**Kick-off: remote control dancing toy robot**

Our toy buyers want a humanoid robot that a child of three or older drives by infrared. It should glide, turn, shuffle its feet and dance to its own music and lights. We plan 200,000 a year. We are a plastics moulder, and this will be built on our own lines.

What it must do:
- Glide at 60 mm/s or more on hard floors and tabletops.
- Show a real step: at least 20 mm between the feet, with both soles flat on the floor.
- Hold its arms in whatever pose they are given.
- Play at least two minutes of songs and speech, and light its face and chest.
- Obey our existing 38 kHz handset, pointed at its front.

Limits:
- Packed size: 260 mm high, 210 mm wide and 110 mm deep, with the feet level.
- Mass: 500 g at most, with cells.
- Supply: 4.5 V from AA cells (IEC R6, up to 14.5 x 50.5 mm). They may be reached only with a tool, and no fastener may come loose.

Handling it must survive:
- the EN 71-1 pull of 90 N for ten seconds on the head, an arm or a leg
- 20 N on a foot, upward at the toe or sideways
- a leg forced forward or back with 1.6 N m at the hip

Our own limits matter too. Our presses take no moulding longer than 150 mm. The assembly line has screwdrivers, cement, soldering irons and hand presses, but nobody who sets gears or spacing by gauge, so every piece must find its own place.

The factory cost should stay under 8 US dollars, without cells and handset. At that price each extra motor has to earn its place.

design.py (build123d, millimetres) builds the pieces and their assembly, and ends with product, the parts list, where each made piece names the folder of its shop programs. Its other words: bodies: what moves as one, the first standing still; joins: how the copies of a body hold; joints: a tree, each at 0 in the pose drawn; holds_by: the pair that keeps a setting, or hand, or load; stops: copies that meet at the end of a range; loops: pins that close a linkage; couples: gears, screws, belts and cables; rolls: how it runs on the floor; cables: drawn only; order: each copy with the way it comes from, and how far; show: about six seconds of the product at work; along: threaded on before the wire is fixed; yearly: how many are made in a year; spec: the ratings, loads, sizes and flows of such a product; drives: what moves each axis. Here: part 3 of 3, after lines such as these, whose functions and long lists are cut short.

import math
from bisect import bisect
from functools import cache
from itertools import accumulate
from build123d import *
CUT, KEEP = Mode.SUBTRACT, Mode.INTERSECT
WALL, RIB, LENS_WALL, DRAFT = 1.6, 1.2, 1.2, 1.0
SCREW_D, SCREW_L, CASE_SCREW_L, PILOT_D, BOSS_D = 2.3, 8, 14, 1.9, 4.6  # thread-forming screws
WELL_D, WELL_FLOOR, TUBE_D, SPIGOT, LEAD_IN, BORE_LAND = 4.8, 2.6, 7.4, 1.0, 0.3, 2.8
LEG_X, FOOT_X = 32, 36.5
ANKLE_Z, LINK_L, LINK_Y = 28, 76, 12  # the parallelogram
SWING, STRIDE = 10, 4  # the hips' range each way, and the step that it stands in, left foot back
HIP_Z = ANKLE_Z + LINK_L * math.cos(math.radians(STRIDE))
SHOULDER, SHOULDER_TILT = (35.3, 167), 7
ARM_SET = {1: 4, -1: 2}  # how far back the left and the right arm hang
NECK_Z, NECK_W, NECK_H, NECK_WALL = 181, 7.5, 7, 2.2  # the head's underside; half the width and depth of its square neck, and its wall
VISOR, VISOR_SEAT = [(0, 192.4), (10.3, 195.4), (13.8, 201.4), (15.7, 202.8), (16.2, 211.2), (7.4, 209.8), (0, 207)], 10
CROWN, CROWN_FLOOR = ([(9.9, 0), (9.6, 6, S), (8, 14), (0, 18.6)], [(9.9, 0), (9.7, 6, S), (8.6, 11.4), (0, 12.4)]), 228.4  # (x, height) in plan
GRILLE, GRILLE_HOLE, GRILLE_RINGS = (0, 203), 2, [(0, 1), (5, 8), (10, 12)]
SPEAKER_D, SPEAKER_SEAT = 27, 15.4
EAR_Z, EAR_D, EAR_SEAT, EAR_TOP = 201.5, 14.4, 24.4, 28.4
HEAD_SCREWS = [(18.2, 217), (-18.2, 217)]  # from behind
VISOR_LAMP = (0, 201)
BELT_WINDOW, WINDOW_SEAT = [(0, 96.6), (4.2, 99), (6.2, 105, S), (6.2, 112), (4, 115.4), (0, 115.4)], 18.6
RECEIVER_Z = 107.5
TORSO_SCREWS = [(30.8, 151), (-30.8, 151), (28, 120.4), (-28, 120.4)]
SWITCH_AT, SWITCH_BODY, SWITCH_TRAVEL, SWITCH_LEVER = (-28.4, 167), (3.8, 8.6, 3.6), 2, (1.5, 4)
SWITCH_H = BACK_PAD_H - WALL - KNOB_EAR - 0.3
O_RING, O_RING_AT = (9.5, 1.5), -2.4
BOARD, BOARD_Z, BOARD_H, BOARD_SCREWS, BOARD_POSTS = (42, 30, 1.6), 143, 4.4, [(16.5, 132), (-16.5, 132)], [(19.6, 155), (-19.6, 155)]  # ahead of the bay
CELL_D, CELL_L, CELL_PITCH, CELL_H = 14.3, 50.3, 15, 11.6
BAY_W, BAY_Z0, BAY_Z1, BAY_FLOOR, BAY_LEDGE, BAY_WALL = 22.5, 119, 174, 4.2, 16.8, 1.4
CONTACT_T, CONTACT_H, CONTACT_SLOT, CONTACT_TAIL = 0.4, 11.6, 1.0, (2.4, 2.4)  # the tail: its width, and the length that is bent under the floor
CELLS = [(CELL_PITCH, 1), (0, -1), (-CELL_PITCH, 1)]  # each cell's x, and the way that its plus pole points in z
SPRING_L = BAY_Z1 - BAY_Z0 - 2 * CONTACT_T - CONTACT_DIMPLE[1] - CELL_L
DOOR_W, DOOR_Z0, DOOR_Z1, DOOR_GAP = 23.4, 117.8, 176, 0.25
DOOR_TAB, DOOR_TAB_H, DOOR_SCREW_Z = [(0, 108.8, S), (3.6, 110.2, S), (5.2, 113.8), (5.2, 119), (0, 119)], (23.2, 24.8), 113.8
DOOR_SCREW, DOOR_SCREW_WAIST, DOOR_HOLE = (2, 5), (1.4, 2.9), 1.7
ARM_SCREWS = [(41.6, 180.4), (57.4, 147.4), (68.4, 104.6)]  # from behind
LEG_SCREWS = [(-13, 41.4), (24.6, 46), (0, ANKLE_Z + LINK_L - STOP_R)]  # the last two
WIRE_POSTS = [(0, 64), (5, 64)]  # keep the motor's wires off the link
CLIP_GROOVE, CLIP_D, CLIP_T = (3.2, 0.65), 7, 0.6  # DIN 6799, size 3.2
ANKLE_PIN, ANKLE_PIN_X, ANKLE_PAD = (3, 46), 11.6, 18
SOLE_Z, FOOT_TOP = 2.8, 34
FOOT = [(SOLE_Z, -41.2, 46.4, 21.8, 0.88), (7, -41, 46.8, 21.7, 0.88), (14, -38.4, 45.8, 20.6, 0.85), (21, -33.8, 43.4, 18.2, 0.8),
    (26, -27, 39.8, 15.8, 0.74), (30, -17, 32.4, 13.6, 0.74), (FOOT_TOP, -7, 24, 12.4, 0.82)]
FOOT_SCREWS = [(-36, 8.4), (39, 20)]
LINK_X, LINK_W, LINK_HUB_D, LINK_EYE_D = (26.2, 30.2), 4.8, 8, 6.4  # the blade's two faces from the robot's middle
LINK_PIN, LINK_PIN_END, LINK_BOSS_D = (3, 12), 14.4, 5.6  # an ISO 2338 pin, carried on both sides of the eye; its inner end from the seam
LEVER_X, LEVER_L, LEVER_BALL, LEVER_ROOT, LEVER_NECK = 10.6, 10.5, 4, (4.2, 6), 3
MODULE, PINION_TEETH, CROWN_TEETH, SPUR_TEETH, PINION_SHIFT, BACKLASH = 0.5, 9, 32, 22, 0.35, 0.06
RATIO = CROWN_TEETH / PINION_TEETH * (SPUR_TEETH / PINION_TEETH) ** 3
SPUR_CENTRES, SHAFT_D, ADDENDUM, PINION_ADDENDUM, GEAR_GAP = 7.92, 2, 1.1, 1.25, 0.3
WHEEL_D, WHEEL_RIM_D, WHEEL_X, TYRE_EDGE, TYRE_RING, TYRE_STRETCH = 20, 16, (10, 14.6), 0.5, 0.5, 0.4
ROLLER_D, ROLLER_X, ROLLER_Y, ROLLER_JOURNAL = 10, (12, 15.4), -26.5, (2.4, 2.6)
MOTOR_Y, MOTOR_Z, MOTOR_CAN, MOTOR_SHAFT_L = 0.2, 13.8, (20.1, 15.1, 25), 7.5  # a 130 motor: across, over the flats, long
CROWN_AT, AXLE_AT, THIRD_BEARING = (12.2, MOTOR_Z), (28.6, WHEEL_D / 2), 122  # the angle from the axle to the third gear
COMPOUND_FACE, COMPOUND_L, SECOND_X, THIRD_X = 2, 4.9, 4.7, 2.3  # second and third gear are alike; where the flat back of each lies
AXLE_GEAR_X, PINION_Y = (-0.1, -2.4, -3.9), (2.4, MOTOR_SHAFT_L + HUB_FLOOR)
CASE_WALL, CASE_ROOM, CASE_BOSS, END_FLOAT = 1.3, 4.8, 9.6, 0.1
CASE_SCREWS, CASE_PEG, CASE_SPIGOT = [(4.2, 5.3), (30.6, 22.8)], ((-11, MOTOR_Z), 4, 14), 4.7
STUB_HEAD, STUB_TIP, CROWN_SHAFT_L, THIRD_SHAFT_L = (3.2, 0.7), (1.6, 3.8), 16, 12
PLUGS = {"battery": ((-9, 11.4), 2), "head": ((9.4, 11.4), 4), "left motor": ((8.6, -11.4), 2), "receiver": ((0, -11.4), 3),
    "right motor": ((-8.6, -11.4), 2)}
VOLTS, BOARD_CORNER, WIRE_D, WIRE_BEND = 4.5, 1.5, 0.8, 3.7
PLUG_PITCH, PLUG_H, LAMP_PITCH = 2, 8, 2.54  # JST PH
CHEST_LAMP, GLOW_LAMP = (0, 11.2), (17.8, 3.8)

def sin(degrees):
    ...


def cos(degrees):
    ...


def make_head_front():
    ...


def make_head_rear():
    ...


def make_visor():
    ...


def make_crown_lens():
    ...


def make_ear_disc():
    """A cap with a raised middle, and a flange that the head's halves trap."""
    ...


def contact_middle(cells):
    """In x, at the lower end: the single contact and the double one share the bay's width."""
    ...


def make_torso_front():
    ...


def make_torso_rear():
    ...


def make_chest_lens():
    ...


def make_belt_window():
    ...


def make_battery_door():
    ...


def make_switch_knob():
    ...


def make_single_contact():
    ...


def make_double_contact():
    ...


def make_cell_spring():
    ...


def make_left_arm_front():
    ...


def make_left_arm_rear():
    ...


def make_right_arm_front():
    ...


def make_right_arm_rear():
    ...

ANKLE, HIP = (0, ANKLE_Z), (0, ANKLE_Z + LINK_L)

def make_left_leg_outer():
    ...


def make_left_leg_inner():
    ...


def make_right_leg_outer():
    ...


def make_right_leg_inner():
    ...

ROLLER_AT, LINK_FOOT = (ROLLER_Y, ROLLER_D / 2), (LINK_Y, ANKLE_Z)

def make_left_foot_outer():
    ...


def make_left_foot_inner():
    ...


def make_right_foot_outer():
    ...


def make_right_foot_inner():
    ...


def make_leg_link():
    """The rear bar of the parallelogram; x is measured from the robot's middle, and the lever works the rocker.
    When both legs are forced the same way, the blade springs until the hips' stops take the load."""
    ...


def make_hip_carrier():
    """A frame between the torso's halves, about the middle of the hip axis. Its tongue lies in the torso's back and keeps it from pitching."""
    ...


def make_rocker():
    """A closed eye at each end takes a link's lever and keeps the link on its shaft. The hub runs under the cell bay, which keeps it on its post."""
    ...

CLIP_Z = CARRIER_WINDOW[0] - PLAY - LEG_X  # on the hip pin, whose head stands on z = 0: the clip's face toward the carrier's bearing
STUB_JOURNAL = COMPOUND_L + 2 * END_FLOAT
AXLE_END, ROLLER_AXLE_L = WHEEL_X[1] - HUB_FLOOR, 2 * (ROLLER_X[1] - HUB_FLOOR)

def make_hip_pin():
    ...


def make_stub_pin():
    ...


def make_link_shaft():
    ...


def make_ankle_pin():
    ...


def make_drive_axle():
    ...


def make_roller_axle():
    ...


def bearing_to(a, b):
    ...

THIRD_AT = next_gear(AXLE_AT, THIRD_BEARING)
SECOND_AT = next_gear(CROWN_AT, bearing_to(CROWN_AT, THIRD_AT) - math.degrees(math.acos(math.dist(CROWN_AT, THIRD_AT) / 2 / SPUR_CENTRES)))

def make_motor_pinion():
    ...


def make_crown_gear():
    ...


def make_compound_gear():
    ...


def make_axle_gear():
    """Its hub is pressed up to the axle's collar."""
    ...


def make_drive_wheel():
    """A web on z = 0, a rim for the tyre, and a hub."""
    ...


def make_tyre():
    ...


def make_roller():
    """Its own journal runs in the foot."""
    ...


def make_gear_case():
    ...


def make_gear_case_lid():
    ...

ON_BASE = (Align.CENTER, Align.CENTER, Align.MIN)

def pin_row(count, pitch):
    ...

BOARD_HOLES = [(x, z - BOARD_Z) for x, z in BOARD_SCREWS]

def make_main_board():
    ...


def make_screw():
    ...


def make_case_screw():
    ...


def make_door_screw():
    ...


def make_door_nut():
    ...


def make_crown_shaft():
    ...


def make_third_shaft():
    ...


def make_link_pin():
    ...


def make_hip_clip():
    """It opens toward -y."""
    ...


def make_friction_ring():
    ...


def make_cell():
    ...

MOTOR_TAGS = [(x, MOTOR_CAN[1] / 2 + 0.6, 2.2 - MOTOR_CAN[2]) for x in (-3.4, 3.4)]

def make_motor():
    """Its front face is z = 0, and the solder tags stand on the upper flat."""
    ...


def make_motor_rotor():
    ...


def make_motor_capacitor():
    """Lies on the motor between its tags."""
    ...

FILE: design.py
def lamp(d, length, leads=2.8):
    with BuildPart() as part:
        Cylinder(d / 2, length - d / 2, align=ON_BASE)
        with Locations((0, 0, length - d / 2)):
            Sphere(d / 2)
        Cylinder(d / 2 + 0.4, 1, align=ON_BASE)
        with Locations(pin_row(2, LAMP_PITCH)):
            Box(0.5, 0.5, leads, align=(Align.CENTER, Align.CENTER, Align.MAX))
    return part.part


def make_blue_lamp():
    return lamp(5, 8.6)


def make_red_lamp():
    return lamp(3, 5.2)


def make_speaker():
    """Its rim lies on z = 0, the magnet and two tags behind."""
    with BuildPart() as part:
        with BuildSketch(Plane.XZ):
            Polygon((0, 0.6), (4, 1.4), (SPEAKER_D / 2 - 1.6, 0.4), (SPEAKER_D / 2 - 1.6, 0), (SPEAKER_D / 2, 0), (SPEAKER_D / 2, 2), (7, 3),
                (7, 5.6), (0, 5.6), align=None)
        revolve(axis=Axis.Z)
        with Locations((-2.5, -10, 2.6), (2.5, -10, 2.6)):
            Box(2, 3, 1.4)
    return part.part


def make_receiver():
    """Looks along +z; its three leads are bent back."""
    with BuildPart() as part:
        Box(5, 7, 3, align=ON_BASE)
        with Locations((0, 0.6, 3)):
            Sphere(1.9)
        with Locations((0, -2.8, 0)), Locations(pin_row(3, 1.9)):
            Box(0.5, 0.4, 6, align=(Align.CENTER, Align.CENTER, Align.MAX))
    return part.part


def make_switch():
    """Its face is z = 0."""
    with BuildPart() as part:
        Box(*SWITCH_BODY, align=(Align.CENTER, Align.CENTER, Align.MAX))
        with Locations([(0, y, -SWITCH_BODY[2]) for y in (-2.54, 0, 2.54)]):
            Box(0.4, 0.8, 3, align=(Align.CENTER, Align.CENTER, Align.MAX))
        with Locations((0, 0, -1.2)):
            Box(2.6, 4 + SWITCH_TRAVEL, 1.4, mode=CUT)
        Box(1.6, 1.6 + SWITCH_TRAVEL, 2, mode=CUT)
    return part.part


def make_switch_slider():
    with BuildPart() as part:
        with Locations((0, 0, -1.2)):
            Box(2.5, 4, 1.3)
            Box(SWITCH_LEVER[0], SWITCH_LEVER[0], 1.2 + SWITCH_LEVER[1], align=ON_BASE)
    return part.part


def plug(count):
    """A JST PH socket on its pins, with the keyed plug in it."""
    width = (count - 1) * PLUG_PITCH + 3.9
    with BuildPart() as part:
        with Locations((0, -0.55, 0)):
            Box(width, 4.5, 6, align=ON_BASE)
            Box(width - 1, 3.4, PLUG_H, align=ON_BASE)
        with Locations((0, 1.2, 6)):
            Box(1.2, 1, 1.4, align=ON_BASE)
        with Locations(pin_row(count, PLUG_PITCH)):
            Box(0.5, 0.5, 2.8, align=(Align.CENTER, Align.CENTER, Align.MAX))
    return part.part


def make_two_pin_plug():
    return plug(2)


def make_three_pin_plug():
    return plug(3)


def make_four_pin_plug():
    return plug(4)


# ---------------------------------------------------------------- places

LEFT, RIGHT = 1, -1
HANDS = [(LEFT, "left", 1), (RIGHT, "right", 2)]  # the side's sign in x, its name, and the number that its copies bear
X, Y, Z = Vector(1, 0, 0), Vector(0, 1, 0), Vector(0, 0, 1)


def facing(origin, way, x_dir=None):
    """A place whose z points this way."""
    return Location(Plane(origin, x_dir=x_dir or (Y if abs(Vector(way).X) > 0.5 else X), z_dir=way))


def on_axle(at, x, angle=0, way=X):
    return facing((x, *at), way, (0, cos(angle), sin(angle)))


def foot_place(hand):
    return Pos(hand * FOOT_X, hand * LINK_L * sin(STRIDE), 0)


def leg_place(hand):
    return Pos(hand * LEG_X, 0, HIP_Z) * Rot(hand * STRIDE, 0, 0) * Pos(0, 0, -HIP[1])


def link_place(hand):
    return Pos(0, LINK_Y, HIP_Z) * Rot(hand * STRIDE, 0, 0) * Rot(0, 0, 90 - hand * 90)


def shoulder_axis(hand):
    return Vector(hand * cos(SHOULDER_TILT), 0, sin(SHOULDER_TILT))


def shoulder_point(hand, along=0):
    return Vector(hand * SHOULDER[0], 0, SHOULDER[1]) + shoulder_axis(hand) * along


def arm_place(hand):
    return Pos(shoulder_point(hand)) * Location((0, 0, 0), shoulder_axis(hand) * hand, ARM_SET[hand]) * Pos(-shoulder_point(hand))


def from_behind(places, hand=LEFT):
    return [facing((hand * x, WELL_FLOOR, z), Y) for x, z in places]


def from_inside(place, places, hand):
    return [place(hand) * facing((-hand * WELL_FLOOR, *at), X * -hand) for at in places]


def gap_phase(to_tooth, teeth):
    """Where, in pitches, a mate's tooth must stand when the line of centres lies so many degrees past a tooth."""
    return 0.5 - to_tooth * teeth / 360 % 1


def meshed(turn, at, mate_at):
    """The angle of a pinion that meshes with a spur gear which stands at this angle."""
    line = bearing_to(at, mate_at)
    return line + 180 - gap_phase(line - turn, SPUR_TEETH) * 360 / PINION_TEETH


def rocker_turn(swing):
    return -math.degrees(math.atan(LEVER_L * sin(swing) / LEVER_X))


THIRD_TURN = meshed(0, AXLE_AT, THIRD_AT)
SECOND_TURN = meshed(THIRD_TURN, THIRD_AT, SECOND_AT)
CROWN_TURN = meshed(SECOND_TURN, SECOND_AT, CROWN_AT)
PINION_TURN = -gap_phase(180 - CROWN_TURN, CROWN_TEETH) * 360 / PINION_TEETH
ROCKER_AT = Vector(0, LINK_Y, HIP_Z + LEVER_L)
ROCKER_TURN = rocker_turn(STRIDE)
MOTOR_PLACE = facing((0, MOTOR_Y, MOTOR_Z), Y, -X)
BOARD_PLACE = facing((0, -BOARD_H, BOARD_Z), -Y)
SWITCH_PLACE = facing((SWITCH_AT[0], SWITCH_H, SWITCH_AT[1]), Y, -X)
LAMP_PLACE = facing((VISOR_LAMP[0], RIB + 1 - VISOR_SEAT, VISOR_LAMP[1]), -Y)
SPEAKER_PLACE = facing((GRILLE[0], SPEAKER_SEAT, GRILLE[1]), -Y)
RECEIVER_PLACE = facing((0, -WINDOW_SEAT - 1.6, RECEIVER_Z), -Y)


def cell_end(way):
    """The face of the contact that a cell's spring stands on."""
    return (BAY_Z0 if way > 0 else BAY_Z1) + way * CONTACT_T


def contact_place(way, cells):
    """At the bay's lower (1) or upper end."""
    return facing((way * contact_middle(cells), BAY_FLOOR, cell_end(way) - way * CONTACT_T), Z * way, X * way)


def on_board(at):
    return BOARD_PLACE * Pos(*at, BOARD[2])


def plug_place(name):
    return on_board(PLUGS[name][0])


def in_feet(*places):
    return [foot_place(hand) * place for hand in (LEFT, RIGHT) for place in places]


def both_sides(at, x):
    return [facing((way * x, *at), X * way) for way in (1, -1)]


if __name__ == "__main__":
    screw, case_screw, cell, spring, ear_disc, ring = make_screw(), make_case_screw(), make_cell(), make_cell_spring(), make_ear_disc(), make_friction_ring()
    single_contact, double_contact, blue_lamp, two_pin_plug = make_single_contact(), make_double_contact(), make_blue_lamp(), make_two_pin_plug()
    link, hip_pin, hip_clip, link_pin, ankle_pin = make_leg_link(), make_hip_pin(), make_hip_clip(), make_link_pin(), make_ankle_pin()
    case, lid, motor, rotor, capacitor, pinion = make_gear_case(), make_gear_case_lid(), make_motor(), make_motor_rotor(), make_motor_capacitor(), make_motor_pinion()
    crown, crown_shaft, compound, stub_pin, third_shaft = make_crown_gear(), make_crown_shaft(), make_compound_gear(), make_stub_pin(), make_third_shaft()
    axle_gear, drive_axle, wheel, tyre, roller_axle, roller = make_axle_gear(), make_drive_axle(), make_drive_wheel(), make_tyre(), make_roller_axle(), make_roller()
    screw_places = from_behind(TORSO_SCREWS + HEAD_SCREWS) + [on_board(at) for at in BOARD_HOLES]
    for hand in (LEFT, RIGHT):
        screw_places += [arm_place(hand) * place for place in from_behind(ARM_SCREWS, hand)] + from_inside(leg_place, LEG_SCREWS,
            hand) + from_inside(foot_place, FOOT_SCREWS, hand)
    assembly = Compound(children=[
        Location() * make_torso_rear(),  # Torso rear-1
        Location() * make_torso_front(),  # Torso front-1
        Location() * make_chest_lens(),  # Chest lens-1
        Location() * make_belt_window(),  # Belt window-1
        Location() * make_battery_door(),  # Battery door-1
        facing((0, DOOR_TAB_H[1], DOOR_SCREW_Z), Y) * make_door_screw(),  # Door screw-1
        facing((0, DOOR_TAB_H[0] - WALL, DOOR_SCREW_Z), -Y) * make_door_nut(),  # Door nut-1
        *[contact_place(way, 1) * single_contact for way in (1, -1)],  # Single contact
        *[contact_place(way, 2) * double_contact for way in (1, -1)],  # Double contact
        *[facing((x, CELL_H, cell_end(way)), Z * way) * spring for x, way in CELLS],  # Cell spring
        *[facing((x, CELL_H, cell_end(way) + way * SPRING_L), Z * way) * cell for x, way in CELLS],  # Cell
        SWITCH_PLACE * make_switch(),  # Switch-1
        SWITCH_PLACE * Pos(0, SWITCH_TRAVEL / 2, 0) * make_switch_slider(),  # Switch slider-1
        SWITCH_PLACE * Pos(0, SWITCH_TRAVEL / 2, 0.15) * make_switch_knob(),  # Switch knob-1
        BOARD_PLACE * make_main_board(),  # Main board-1
        *[plug_place(name) * two_pin_plug for name in ("battery", "left motor", "right motor")],  # Two-pin plug
        plug_place("receiver") * make_three_pin_plug(),  # Three-pin plug-1
        plug_place("head") * make_four_pin_plug(),  # Four-pin plug-1
        *[place * blue_lamp for place in (on_board(CHEST_LAMP), LAMP_PLACE)],  # Blue lamp
        on_board(GLOW_LAMP) * make_red_lamp(),  # Red lamp-1
        RECEIVER_PLACE * make_receiver(),  # Receiver-1
        Location() * make_head_rear(),  # Head rear-1
        Location() * make_head_front(),  # Head front-1
        Location() * make_visor(),  # Visor-1
        Pos(0, 0, CROWN_FLOOR + 0.2) * make_crown_lens(),  # Crown lens-1
        *[place * ear_disc for place in both_sides((0, EAR_Z), EAR_SEAT - RIB - 0.05)],  # Ear disc
        SPEAKER_PLACE * make_speaker(),  # Speaker-1
        arm_place(LEFT) * make_left_arm_front(),  # Left arm front-1
        arm_place(LEFT) * make_left_arm_rear(),  # Left arm rear-1
        arm_place(RIGHT) * make_right_arm_front(),  # Right arm front-1
        arm_place(RIGHT) * make_right_arm_rear(),  # Right arm rear-1
        *[facing(shoulder_point(hand, O_RING_AT), shoulder_axis(hand)) * ring for hand in (LEFT, RIGHT)],  # Friction ring
        Pos(0, 0, HIP_Z) * make_hip_carrier(),  # Hip carrier-1
        Pos(ROCKER_AT) * Rot(0, 0, ROCKER_TURN) * make_rocker(),  # Rocker-1
        on_axle((LINK_Y, HIP_Z), 0) * make_link_shaft(),  # Link shaft-1
        *[place * hip_pin for place in both_sides((0, HIP_Z), LEG_X)],  # Hip pin
        *[facing((hand * (LEG_X + CLIP_Z - CLIP_T), 0, HIP_Z), X * hand, Y * hand) * hip_clip for hand in (LEFT, RIGHT)],  # Hip clip
        *[link_place(hand) * link for hand in (LEFT, RIGHT)],  # Leg link
        leg_place(LEFT) * make_left_leg_outer(),  # Left leg outer-1
        leg_place(LEFT) * make_left_leg_inner(),  # Left leg inner-1
        leg_place(RIGHT) * make_right_leg_outer(),  # Right leg outer-1
        leg_place(RIGHT) * make_right_leg_inner(),  # Right leg inner-1
        *[leg_place(hand) * facing((hand * (ANKLE_PIN_X - LEG_X), *ANKLE), X * hand) * ankle_pin for hand in (LEFT, RIGHT)],  # Ankle pin
        foot_place(LEFT) * make_left_foot_outer(),  # Left foot outer-1
        foot_place(LEFT) * make_left_foot_inner(),  # Left foot inner-1
        foot_place(RIGHT) * make_right_foot_outer(),  # Right foot outer-1
        foot_place(RIGHT) * make_right_foot_inner(),  # Right foot inner-1
        *[foot_place(hand) * facing((-hand * LINK_PIN_END, *LINK_FOOT), X * hand) * link_pin for hand in (LEFT, RIGHT)],  # Link pin
        *[place * case for place in in_feet(Location())],  # Gear case
        *[place * lid for place in in_feet(Location())],  # Gear case lid
        *[place * case_screw for place in in_feet(*(facing((-CASE_ROOM - CASE_WALL, *at), -X) for at in CASE_SCREWS))],  # Case screw
        *[place * motor for place in in_feet(MOTOR_PLACE)],  # Motor
        *[place * rotor for place in in_feet(MOTOR_PLACE)],  # Motor rotor
        *[place * capacitor for place in in_feet(Pos(0, MOTOR_Y + MOTOR_TAGS[0][2], MOTOR_Z + MOTOR_CAN[1] / 2))],  # Motor capacitor
        *[place * pinion for place in in_feet(MOTOR_PLACE * Pos(0, 0, PINION_Y[0]) * Rot(0, 0, PINION_TURN))],  # Motor pinion
        *[place * crown for place in in_feet(on_axle(CROWN_AT, 0, CROWN_TURN))],  # Crown gear
        *[place * crown_shaft for place in in_feet(on_axle(CROWN_AT, -CROWN_SHAFT_L / 2))],  # Crown shaft
        *[place * compound for place in in_feet(on_axle(SECOND_AT, SECOND_X, SECOND_TURN, -X), on_axle(THIRD_AT, THIRD_X, THIRD_TURN, -X))],  # Compound gear
        *[place * stub_pin for place in in_feet(on_axle(SECOND_AT, CASE_ROOM - STUB_JOURNAL, way=-X))],  # Stub pin
        *[place * third_shaft for place in in_feet(on_axle(THIRD_AT, -THIRD_SHAFT_L / 2))],  # Third shaft
        *[place * axle_gear for place in in_feet(on_axle(AXLE_AT, AXLE_GEAR_X[0], way=-X))],  # Axle gear
        *[place * drive_axle for place in in_feet(on_axle(AXLE_AT, 0))],  # Drive axle
        *[place * wheel for place in in_feet(*both_sides(AXLE_AT, WHEEL_X[0]))],  # Drive wheel
        *[place * tyre for place in in_feet(*both_sides(AXLE_AT, WHEEL_X[0]))],  # Tyre
        *[place * roller_axle for place in in_feet(on_axle(ROLLER_AT, -ROLLER_AXLE_L / 2))],  # Roller axle
        *[place * roller for place in in_feet(*both_sides(ROLLER_AT, ROLLER_X[0]))],  # Roller
        *[place * screw for place in screw_places],  # Screw
    ])


# ---------------------------------------------------------------- product

WHITE, BLACK, BLUE, NATURAL = "#f6f4ef plastic", "#101012 plastic", "#1420b4 plastic", "#ecebe2 plastic"
SCREWS = iter(f"Screw-{k}" for k in range(1, 100))
TORSO_SET, HEAD_SET, BOARD_SET = ([next(SCREWS) for _ in places] for places in (TORSO_SCREWS, HEAD_SCREWS, BOARD_SCREWS))
LIMB_SETS = {hand: [[next(SCREWS) for _ in places] for places in (ARM_SCREWS, LEG_SCREWS, FOOT_SCREWS)] for hand in (LEFT, RIGHT)}
MOTOR_NAME = f"brushed motor, 130 size, knurled shaft {MOTOR_SHAFT_L} long, 3 to 6 V, 0.53 A stalled at 4.5 V"
SWITCH_NAME = "miniature slide switch, 1.5 A at 6 V, with detent"


def made(material, finish, *names, **more):
    return {name: {"folder": name.lower().replace(" ", "_"), "material": material, "finish": finish, **more} for name in names}


def spot(place, *point):
    return [round(v, 3) for v in (place * Pos(*point)).position]


def put(copies, way=None, travel=30, **more):
    return {"put": [copies] if isinstance(copies, str) else copies, **({"from": list(way), "travel": travel} if way else {}), **more}


def group(name, *steps):
    return {"group": name, "steps": list(steps)}


def wire_run(colour, *points):
    """A stranded wire through (body, place) or (body, place, direction)."""
    through = []
    for k, (body, at, *way) in enumerate(points):
        chord = Vector(points[min(k + 1, len(points) - 1)][1]) - Vector(points[max(k - 1, 0)][1])
        through.append([body, [round(v, 2) for v in at], [round(v, 3) for v in Vector(way[0] if way else chord).normalized()]])
    return {"d": WIRE_D, "finish": f"{colour} plastic", "through": through}


def from_plug(name, pin, way, behind=False):
    """Out of a plug, and round a bend into this direction; or on round the board's edge to the room behind it."""
    top = Vector(spot(plug_place(name), *pin_row(PLUGS[name][1], PLUG_PITCH)[pin], PLUG_H))
    level = top + way * 2 * WIRE_BEND
    rear = Vector(level.X, -WIRE_BEND + 0.8, level.Z)
    points = [(top, -Y), (top + (way - Y) * WIRE_BEND, way), (level, Y), (rear, Y), (rear + (Y - Z) * WIRE_BEND, -Z)]
    return [("torso", *point) for point in points[:5 if behind else 2]]

def limb(hand, side, n):
    """All that the product says about one side's arm, leg and foot."""
    title, out, foot, leg = side.capitalize(), X * hand, foot_place(hand), leg_place(hand)
    arm_screws, leg_screws, foot_screws = LIMB_SETS[hand]
    one = lambda *names: [f"{name}-{n}" for name in names]
    two = lambda name: [f"{name}-{2 * n - 1}", f"{name}-{2 * n}"]
    arm_front, arm_rear, leg_outer, leg_inner, foot_outer, foot_inner = (f"{title} {name}-1"
        for name in ("arm front", "arm rear", "leg outer", "leg inner", "foot outer", "foot inner"))
    case, lid, motor, rotor, capacitor, pinion, crown, crown_shaft, stub_pin, third_shaft, axle_gear, axle, roller_axle = one("Gear case",
        "Gear case lid", "Motor", "Motor rotor", "Motor capacitor", "Motor pinion", "Crown gear", "Crown shaft", "Stub pin", "Third shaft",
        "Axle gear", "Drive axle", "Roller axle")
    second, third = two("Compound gear")
    link, link_pin, hip_pin, hip_clip, ankle_pin, ring = one("Leg link", "Link pin", "Hip pin", "Hip clip", "Ankle pin", "Friction ring")
    behind = Plane(arm_place(hand)).y_dir
    swing = [-SWING - hand * STRIDE, SWING - hand * STRIDE]
    hinge = lambda name, on, moves, at, axis=X, **more: {"name": f"{side} {name}", "type": "hinge", "on": on if on == "torso" else f"{side} {on}",
        "moves": f"{side} {moves}", "at": list(at), "axis": list(axis), **more}
    stage = SPUR_TEETH / PINION_TEETH
    return {
        "bodies": {
            f"{side} arm": [arm_front, arm_rear, ring, *arm_screws],
            f"{side} leg": [leg_outer, leg_inner, hip_pin, hip_clip, ankle_pin, *leg_screws],
            f"{side} link": [link],
            f"{side} foot": [foot_outer, foot_inner, link_pin, case, lid, motor, capacitor, crown_shaft, stub_pin, third_shaft, *two("Case screw"),
                *foot_screws],
            f"{side} axle": [axle, axle_gear, *two("Drive wheel"), *two("Tyre")],
            f"{side} third gear": [third],
            f"{side} second gear": [second],
            f"{side} crown gear": [crown],
            f"{side} rotor": [rotor, pinion],
            f"{side} rollers": [roller_axle, *two("Roller")],
        },
        "joins": [
            [hip_pin, leg_inner, "press"], [ankle_pin, leg_inner, "press"], [stub_pin, case, "press"], [pinion, rotor, "press"],
            [axle_gear, axle, "press"], [capacitor, motor, "solder"],
            # wheels and rollers sit on knurls; a tyre is stretched over the ring on its rim
            *([wheel, axle, "press"] for wheel in two("Drive wheel")),
            *([tyre, wheel, "press"] for tyre, wheel in zip(two("Tyre"), two("Drive wheel"))),
            *([roller, roller_axle, "press"] for roller in two("Roller")),
        ],
        "joints": [
            hinge("shoulder", "torso", "arm", shoulder_point(hand), shoulder_axis(hand) * hand, holds_by=[ring, "Torso front-1"]),
            hinge("hip", "torso", "leg", (hand * LEG_X, 0, HIP_Z), range=swing, holds_by="load"),  # the stride is kept by the tyres on the floor and the drag of the gears
            hinge("ankle", "leg", "foot", spot(foot, 0, *ANKLE), range=[-swing[1], -swing[0]]),
            hinge("link pivot", "torso", "link", (hand * LINK_X[0], LINK_Y, HIP_Z), range=swing),
            hinge("wheels", "foot", "axle", spot(foot, 0, *AXLE_AT)),
            hinge("third gear", "foot", "third gear", spot(foot, 0, *THIRD_AT)),
            hinge("second gear", "foot", "second gear", spot(foot, 0, *SECOND_AT)),
            hinge("first gear", "foot", "crown gear", spot(foot, 0, *CROWN_AT)),
            hinge("motor", "foot", "rotor", spot(foot, 0, MOTOR_Y, MOTOR_Z), Y),
            hinge("toe rollers", "foot", "rollers", spot(foot, 0, *ROLLER_AT)),
        ],
        "stops": [{"joint": f"{side} hip", "at": end, "between": [leg_inner, half]} for end, half in zip(swing, ("Torso front-1", "Torso rear-1"))],
        "loops": [
            {"between": [f"{side} link", f"{side} foot"], "at": spot(link_place(hand), sum(LINK_X) / 2, 0, -LINK_L), "axis": list(X)},
            {"between": ["rocker", f"{side} link"], "type": "slot", "at": spot(link_place(hand), LEVER_X, 0, LEVER_L), "axis": list(Z),
                "along": list(Vector(cos(ROCKER_TURN), sin(ROCKER_TURN), -hand * LEVER_X / LEVER_L).normalized())},
        ],
        "couples": [
            {"follows": f"{side} third gear", "drive": f"{side} wheels", "ratio": -stage, "between": [third, axle_gear]},
            {"follows": f"{side} second gear", "drive": f"{side} third gear", "ratio": -stage, "between": [second, third]},
            {"follows": f"{side} first gear", "drive": f"{side} second gear", "ratio": -stage, "between": [crown, second]},
            {"follows": f"{side} motor", "drive": f"{side} first gear", "ratio": -CROWN_TEETH / PINION_TEETH, "between": [pinion, crown]},
        ],
        # At the 3.5 V that the controller's pulses give: 0.48 mN m at 3,700 rpm and 2.35 stalled, through the gears at 60%
        "drives": [{"joint": f"{side} wheels", "by": [motor, rotor], "rated": round(0.00048 * RATIO * 0.6, 3),
            "peak": round(0.00235 * RATIO * 0.6, 3), "speed": round(3700 * 6 / RATIO)}],
        "wheels": [[f"{side} wheels", two("Tyre")[0]], [f"{side} toe rollers", two("Roller")[0]]],
        "cables": [
            wire_run(
                colour, *from_plug(f"{side} motor", pin, -Z), ("torso", (hand * 10 + d, -9, 121.6), (0, 1, -0.4)),
                ("torso", (hand * 11 + d, -1, 115), -Z), ("torso", (hand * 15.4, 4.6, HIP_Z + 3.4 + hand * d), (hand, 0.4, -0.2)),
                ("torso", (hand * 19, 6.2, HIP_Z + 2.4 + hand * d), (hand, 0, -0.3)),
                (f"{side} leg", spot(leg, hand * -8.6 + d, 6.6, 99), -Z), (f"{side} leg", spot(leg, hand * -1 + d, 5, 82), -Z),
                (f"{side} leg", spot(leg, hand * -3 + d, 2.5 + d, WIRE_POSTS[0][1]), -Z), (f"{side} leg", spot(leg, hand * 9 + d, 1 + d, 49), -Z),
                (f"{side} foot", spot(foot, d, -3, FOOT_TOP), -Z), (f"{side} foot", spot(foot, 4 * d, -11, 25), (0, -1, -0.4)),
                (f"{side} foot", spot(foot, math.copysign(MOTOR_TAGS[1][0], d), MOTOR_Y + MOTOR_TAGS[0][2] + 1, MOTOR_Z + MOTOR_TAGS[0][1]), -Y),
            )
            for pin, (colour, d) in enumerate((("orange", -0.5), ("brown", 0.5)))
        ],
        "order": [
            group(f"{side} motor", put([motor, rotor]), put(pinion, Y, 10), put(capacitor, Z, 5)),
            group(f"{side} axle", put(axle), put(axle_gear, X, 20)),
            *(group(f"{side} wheel {k + 1}", put(wheel), put(tyre, X * (1 - 2 * k), 8))
                for k, (wheel, tyre) in enumerate(zip(two("Drive wheel"), two("Tyre")))),
            group(f"{side} drive", put(case), put(second, -X), put(stub_pin, -X), put(third, -X), put(third_shaft, -X), put(f"@{side} axle", -X),
                put(f"@{side} motor", -X), put(crown_shaft, -X), put(crown, -X), put(lid, -X), put(two("Case screw"), -X),
                put(f"@{side} wheel 1", X, 10), put(f"@{side} wheel 2", -X, 10)),
            group(f"{side} rollers", put(roller_axle), put(two("Roller")[0], X, 10), put(two("Roller")[1], -X, 10)),
            group(f"{side} foot", put(foot_inner), put(link_pin, out), put(link, out), put([f"@{side} drive", f"@{side} rollers"], out, 40),
                put(foot_outer, out), put(foot_screws, -out)),
            group(f"{side} leg", put(leg_inner), put(hip_pin, out, 35), put(ankle_pin, out), put(f"@{side} foot", out, 50), put(leg_outer, out),
                put(leg_screws, -out)),
            group(f"{side} arm", put(arm_rear), put(arm_front, -behind), put(arm_screws, behind), put(ring, in_place="opened")),  # the ring is stretched over the flange
        ],
    }


LIMBS = [limb(*hand) for hand in HANDS]


def of_limbs(key):
    return [item for side in LIMBS for item in side[key]]


def contact_tail(way):
    return spot(contact_place(way, 1), 0, -BAY_WALL - CONTACT_T, CONTACT_TAIL[1])


def switch_pin(y):
    return spot(SWITCH_PLACE, 0, y, -SWITCH_BODY[2] - 3)


def up_the_neck(colour, pin, end, way):
    x = pin_row(4, 1.2)[pin][0]
    return wire_run(colour, *from_plug("head", pin, Z), ("torso", (x, 0, NECK_Z - 3), Z), ("torso", (x, 0, NECK_Z + 6), Z), ("torso", end, way))


product = {
    "name": "Infrared dancing toy robot",
    "yearly": 200000,
    "pieces": {
        **made("ABS", WHITE, "Torso rear", "Torso front", "Battery door", "Head rear", "Head front",
            *(f"{side} {name}" for side in ("Left", "Right") for name in ("arm front", "arm rear", "leg outer", "leg inner"))),
        **made("ABS", BLACK, "Ear disc", "Drive wheel", *(f"{side} foot {name}" for side in ("Left", "Right") for name in ("outer", "inner"))),
        **made("PC", BLUE, "Visor", "Crown lens", "Chest lens"),
        **made("PC", BLACK, "Belt window"),  # a grade whose dye lets infrared through
        **made("ABS", "#e01818 plastic", "Switch knob"),
        **made("acetal (POM)", NATURAL, "Crown gear", "Axle gear", "Rocker"),
        **made("acetal (POM)", BLACK, "Hip carrier", "Leg link", "Gear case", "Gear case lid", "Roller"),
        **made("PA6", NATURAL, "Motor pinion", "Compound gear"),
        **made("TPE", "black rubber", "Tyre"),
        **made("bolt steel 23MnB4", "nickel steel", "Hip pin", "Link shaft"),
        **made("cold-heading steel C10C", "nickel steel", "Ankle pin", "Stub pin", "Drive axle", "Roller axle"),
        **made("brass C260", "nickel steel", "Single contact", "Double contact", set=True),
        **made("spring steel", "nickel steel", "Cell spring"),
        **made("FR4", "green", "Main board"),
        "Screw": {"bought": f"TAPPING {SCREW_D}x{SCREW_L}"},
        "Case screw": {"bought": f"TAPPING {SCREW_D}x{CASE_SCREW_L}"},
        "Door screw": {"bought": "captive pan head screw M{}x{} with a waisted shank".format(*DOOR_SCREW), "material": "steel", "finish": "nickel steel",
            "grams": 0.2, "threads": [{"male": True, "d": DOOR_SCREW[0], "pitch": 0.4, "from": [0, 0, -DOOR_SCREW_WAIST[1]], "to": [0, 0, -DOOR_SCREW[1]]}]},
        "Door nut": {"bought": "ISO4032 M2"},
        "Crown shaft": {"bought": f"ISO2338 {SHAFT_D}x{CROWN_SHAFT_L}"},
        "Third shaft": {"bought": f"ISO2338 {SHAFT_D}x{THIRD_SHAFT_L}"},
        "Link pin": {"bought": "ISO2338 {}x{}".format(*LINK_PIN)},
        "Hip clip": {"bought": f"DIN6799 {CLIP_GROOVE[0]}"},
        "Friction ring": {"bought": "ORING {}x{}".format(*O_RING)},
        "Cell": {"bought": "CELL AA", "grams": 23},
        "Motor": {"bought": MOTOR_NAME, "material": "steel", "finish": "zinc steel", "grams": 12},
        "Motor rotor": {"bought": MOTOR_NAME, "material": "steel", "finish": "steel", "grams": 5},
        "Motor capacitor": {"bought": "ceramic capacitor 100 nF 50 V", "material": "ceramic", "finish": "#c8842c plastic", "grams": 0.1},
        "Speaker": {"bought": "speaker 27 mm, 8 ohm, 0.5 W", "material": "steel", "finish": "blackened steel", "grams": 6},
        "Blue lamp": {"bought": "blue LED, 5 mm, 3 V 20 mA", "material": "epoxy", "finish": "clear", "grams": 0.3},
        "Red lamp": {"bought": "red LED, 3 mm, 2 V 20 mA", "material": "epoxy", "finish": "red plastic", "grams": 0.2},
        "Receiver": {"bought": "infrared receiver 38 kHz, 2.7 to 5.5 V", "material": "epoxy", "finish": "black plastic", "grams": 0.4},
        "Switch": {"bought": SWITCH_NAME, "material": "steel", "finish": "zinc steel", "grams": 0.3},
        "Switch slider": {"bought": SWITCH_NAME, "material": "acetal (POM)", "finish": "black plastic", "grams": 0.05},
        **{f"{word}-pin plug": {"bought": f"JST PH {count}-pin socket with its plug, 2 A", "material": "PA6", "finish": NATURAL,
            "grams": 0.15 * count} for word, count in (("Two", 2), ("Three", 3), ("Four", 4))},
    },
    "bodies": {"torso": ["Torso rear-1"], "rocker": ["Rocker-1"], "switch": ["Switch slider-1", "Switch knob-1"], **LIMBS[0]["bodies"],
        **LIMBS[1]["bodies"]},
    "joins": [
        ["Chest lens-1", "Torso front-1", "glue"], ["Belt window-1", "Torso front-1", "glue"], ["Receiver-1", "Belt window-1", "glue"],
        ["Visor-1", "Head front-1", "glue"], ["Speaker-1", "Head rear-1", "glue"], ["Blue lamp-2", "Visor-1", "glue"],
        ["Switch knob-1", "Switch slider-1", "press"], ["Link shaft-1", "Hip carrier-1", "press"],
        # each plate stands in slots and its tail is bent over under the floor
        *([f"{kind} contact-{k}", "Torso rear-1", "stake"] for kind in ("Single", "Double") for k in (1, 2)),
        *([f"Cell spring-{k + 1}", contact, "solder"] for k, contact in enumerate(("Single contact-1", "Double contact-2", "Double contact-1"))),
        # only the sockets are soldered: their plugs, drawn as one with them, go in as each part is laid in the torso
        *([part, "Main board-1", "solder"] for part in ("Two-pin plug-1", "Two-pin plug-2", "Two-pin plug-3", "Three-pin plug-1", "Four-pin plug-1",
            "Blue lamp-1", "Red lamp-1")),
        *of_limbs("joins"),
    ],
    "joints": [
        *of_limbs("joints"),
        {"name": "rocker", "type": "hinge", "on": "torso", "moves": "rocker", "at": list(ROCKER_AT), "axis": list(Z),
            "range": [rocker_turn(swing) - ROCKER_TURN for swing in (SWING, -SWING)]},
        {"name": "switch", "type": "slide", "on": "torso", "moves": "switch", "at": spot(SWITCH_PLACE, 0, 0, 0), "axis": list(Z),
            "range": [-SWITCH_TRAVEL, 0], "holds_by": ["Switch slider-1", "Switch-1"]},
    ],
    "stops": [*of_limbs("stops"), *({"joint": "switch", "at": end, "between": ["Switch slider-1", "Switch-1"]} for end in (-SWITCH_TRAVEL, 0))],
    "loops": of_limbs("loops"),
    "couples": of_limbs("couples"),
    "drives": of_limbs("drives"),
    "rolls": {"along": [0, -1, 0], "wheels": of_limbs("wheels")},
    # One rail: 4.5 V from three AA cells, 1.4 A at most, through the slide switch (the only stop), a resettable fuse and two transistors against reversed cells.
    # Left and right motor, 0.53 A stalled: each a bridge of four transistors (4 A) on four pins of the controller, by a two-pin plug and two wires down the leg.
    # A resistor under each bridge shows the controller that motor's current, and the controller cuts the motor off well below stall.
    # Speaker, 0.3 A: a voice chip with 170 s of songs and speech, and a transistor; visor lamp, 9 mA: the controller; both by the four-pin plug and four wires up the neck.
    # Infrared receiver, 1 mA: a filtered supply and the controller's input, by the three-pin plug and a loop that lets the chest come off.
    # The two chest lamps stand on the board. No brakes or encoders. The infrared handset is a controller of its own, and is left out.
    "cables": [
        wire_run("red", ("torso", contact_tail(-1), -Y), ("torso", (-21, -2.6, 172), -X), ("torso", (-26, 4, 170.4), Y),
            ("torso", switch_pin(2.54), Y)),
        wire_run("red", *from_plug("battery", 0, Z), ("torso", (-17, -9, 165.4), (-0.8, 1, 0.4)), ("torso", (-26, 4, 168.2), Y),
            ("torso", switch_pin(0), Y)),
        wire_run("black", *from_plug("battery", 1, Z, True), ("torso", (6, 0.6, 134), (0.5, 0, -1)),
            ("torso", Vector(contact_tail(1)) + (Z - Y) * WIRE_BEND, -Z), ("torso", contact_tail(1), Y)),
        *(up_the_neck(colour, pin, spot(SPEAKER_PLACE, x, -10, 3.3), Y) for pin, (colour, x) in enumerate((("yellow", -2.5), ("green", 2.5)))),
        *(up_the_neck(colour, pin + 2, spot(LAMP_PLACE, x, 0, -2.8), -Y)
            for pin, (colour, x) in enumerate((("blue", -LAMP_PITCH / 2), ("white", LAMP_PITCH / 2)))),
        *(wire_run(colour, *from_plug("receiver", pin, -Z, True), ("torso", (x, -6, 111), (0, -1, -1)),
            ("torso", spot(RECEIVER_PLACE, x, -2.8, -6), -Y)) for pin, (colour, x) in enumerate((("white", -1.9), ("black", 0), ("red", 1.9)))),
        *of_limbs("cables"),
    ],
    "order": [
        *of_limbs("order"),
        group("hips", put("Hip carrier-1"), put("Link shaft-1", X, 40), put("@left leg", X), put("@right leg", -X),
            put(["Hip clip-1", "Hip clip-2"], Z, 10), put("Rocker-1", Z, 15)),
        group("visor", put("Visor-1"), put("Blue lamp-2", Y, 12)),
        group("face", put("Head front-1"), put("@visor", Y, 35)),
        group("head", put("Head rear-1"), put("Speaker-1", -Y), put(["Ear disc-1", "Ear disc-2", "Crown lens-1"], -Y), put("@face", -Y),
            put(HEAD_SET, Y)),
        group("board", put("Main board-1"), put(["Two-pin plug-1", "Two-pin plug-2", "Two-pin plug-3", "Three-pin plug-1", "Four-pin plug-1",
            "Blue lamp-1", "Red lamp-1"], -Y, 8)),
        group("window", put("Belt window-1"), put("Receiver-1", Y, 12)),
        group("chest", put("Torso front-1"), put("Chest lens-1", Y, 35), put("@window", Y, 35)),
        group("switch", put(["Switch-1", "Switch slider-1"]), put("Switch knob-1", Y, 8)),
        *(group(f"contact {k + 1}", put(contact), put(f"Cell spring-{k + 1}", Z * way, 8))
            for k, (contact, (_, way)) in enumerate(zip(("Single contact-1", "Double contact-2", "Double contact-1"), CELLS))),
        put("Torso rear-1"), put("Door nut-1", -Y), put("@switch", -Y),
        put("@contact 1", Y), put("@contact 2", Y), put("@contact 3", Y), put("Single contact-2", Y), put("@board", -Y), put(BOARD_SET, -Y),
        put("@hips", -Y, 80), put("@left arm", -Y, 50), put("@right arm", -Y, 50), put("@head", -Y, 60), put("@chest", -Y, 60), put(TORSO_SET, Y),
        put(["Cell-1", "Cell-2", "Cell-3"], Y),
        put("Battery door-1", path=[[0, 0.2, -1.2], [0, 20, 0]], turn={"at": [0, 22.6, DOOR_Z1], "axis": list(X), "angle": 11}),
        put("Door screw-1", Y, 10),
    ],
    "show": [
        {"light": True, "move": {"left hip": -SWING - STRIDE, "roll": 14}, "seconds": 0.7},
        {"move": {"left hip": SWING - STRIDE, "roll": 42}, "seconds": 0.7},
        {"move": {"left hip": -SWING - STRIDE, "roll": 70}, "seconds": 0.7},
        {"move": {"left hip": -STRIDE, "roll": 130, "left shoulder": -90, "right shoulder": -90}, "seconds": 1.2},
        {"move": {"left hip": SWING - STRIDE, "roll": 116, "left shoulder": -170, "right shoulder": -20}, "seconds": 0.8},
        {"move": {"left hip": -SWING - STRIDE, "roll": 88, "left shoulder": -20, "right shoulder": -170}, "seconds": 0.8},
        {"move": {"left hip": 0, "roll": 0, "left shoulder": 0, "right shoulder": 0}, "seconds": 1.2},
    ],
    # The loads are 20 N on a toe, the ten-second pull test of EN 71-1 on head, arm (whose halves share it) and leg, and 20 N on a foot against the hip's stop.
    "spec": {"size": [None, None, 235], "grams": 375, "volts": VOLTS, "loads": [
        {"on": "Left foot inner-1", "newtons": 20, "way": list(Z), "at": spot(foot_place(LEFT), 0, FOOT[0][1], SOLE_Z)},
        {"on": "Head front-1", "newtons": 90, "way": list(Z), "at": [0, 0, EAR_Z]},
        *({"on": f"Left arm {half}-1", "newtons": 90 / 2, "way": list(shoulder_axis(LEFT)), "at": list(shoulder_point(LEFT, 20))}
            for half in ("front", "rear")),
        {"on": "Left leg inner-1", "newtons": 90, "way": list(-Z), "at": spot(leg_place(LEFT), 0, *ANKLE)},
        {"joint": "left hip", "newton_metres": 1.6},
    ]},
}
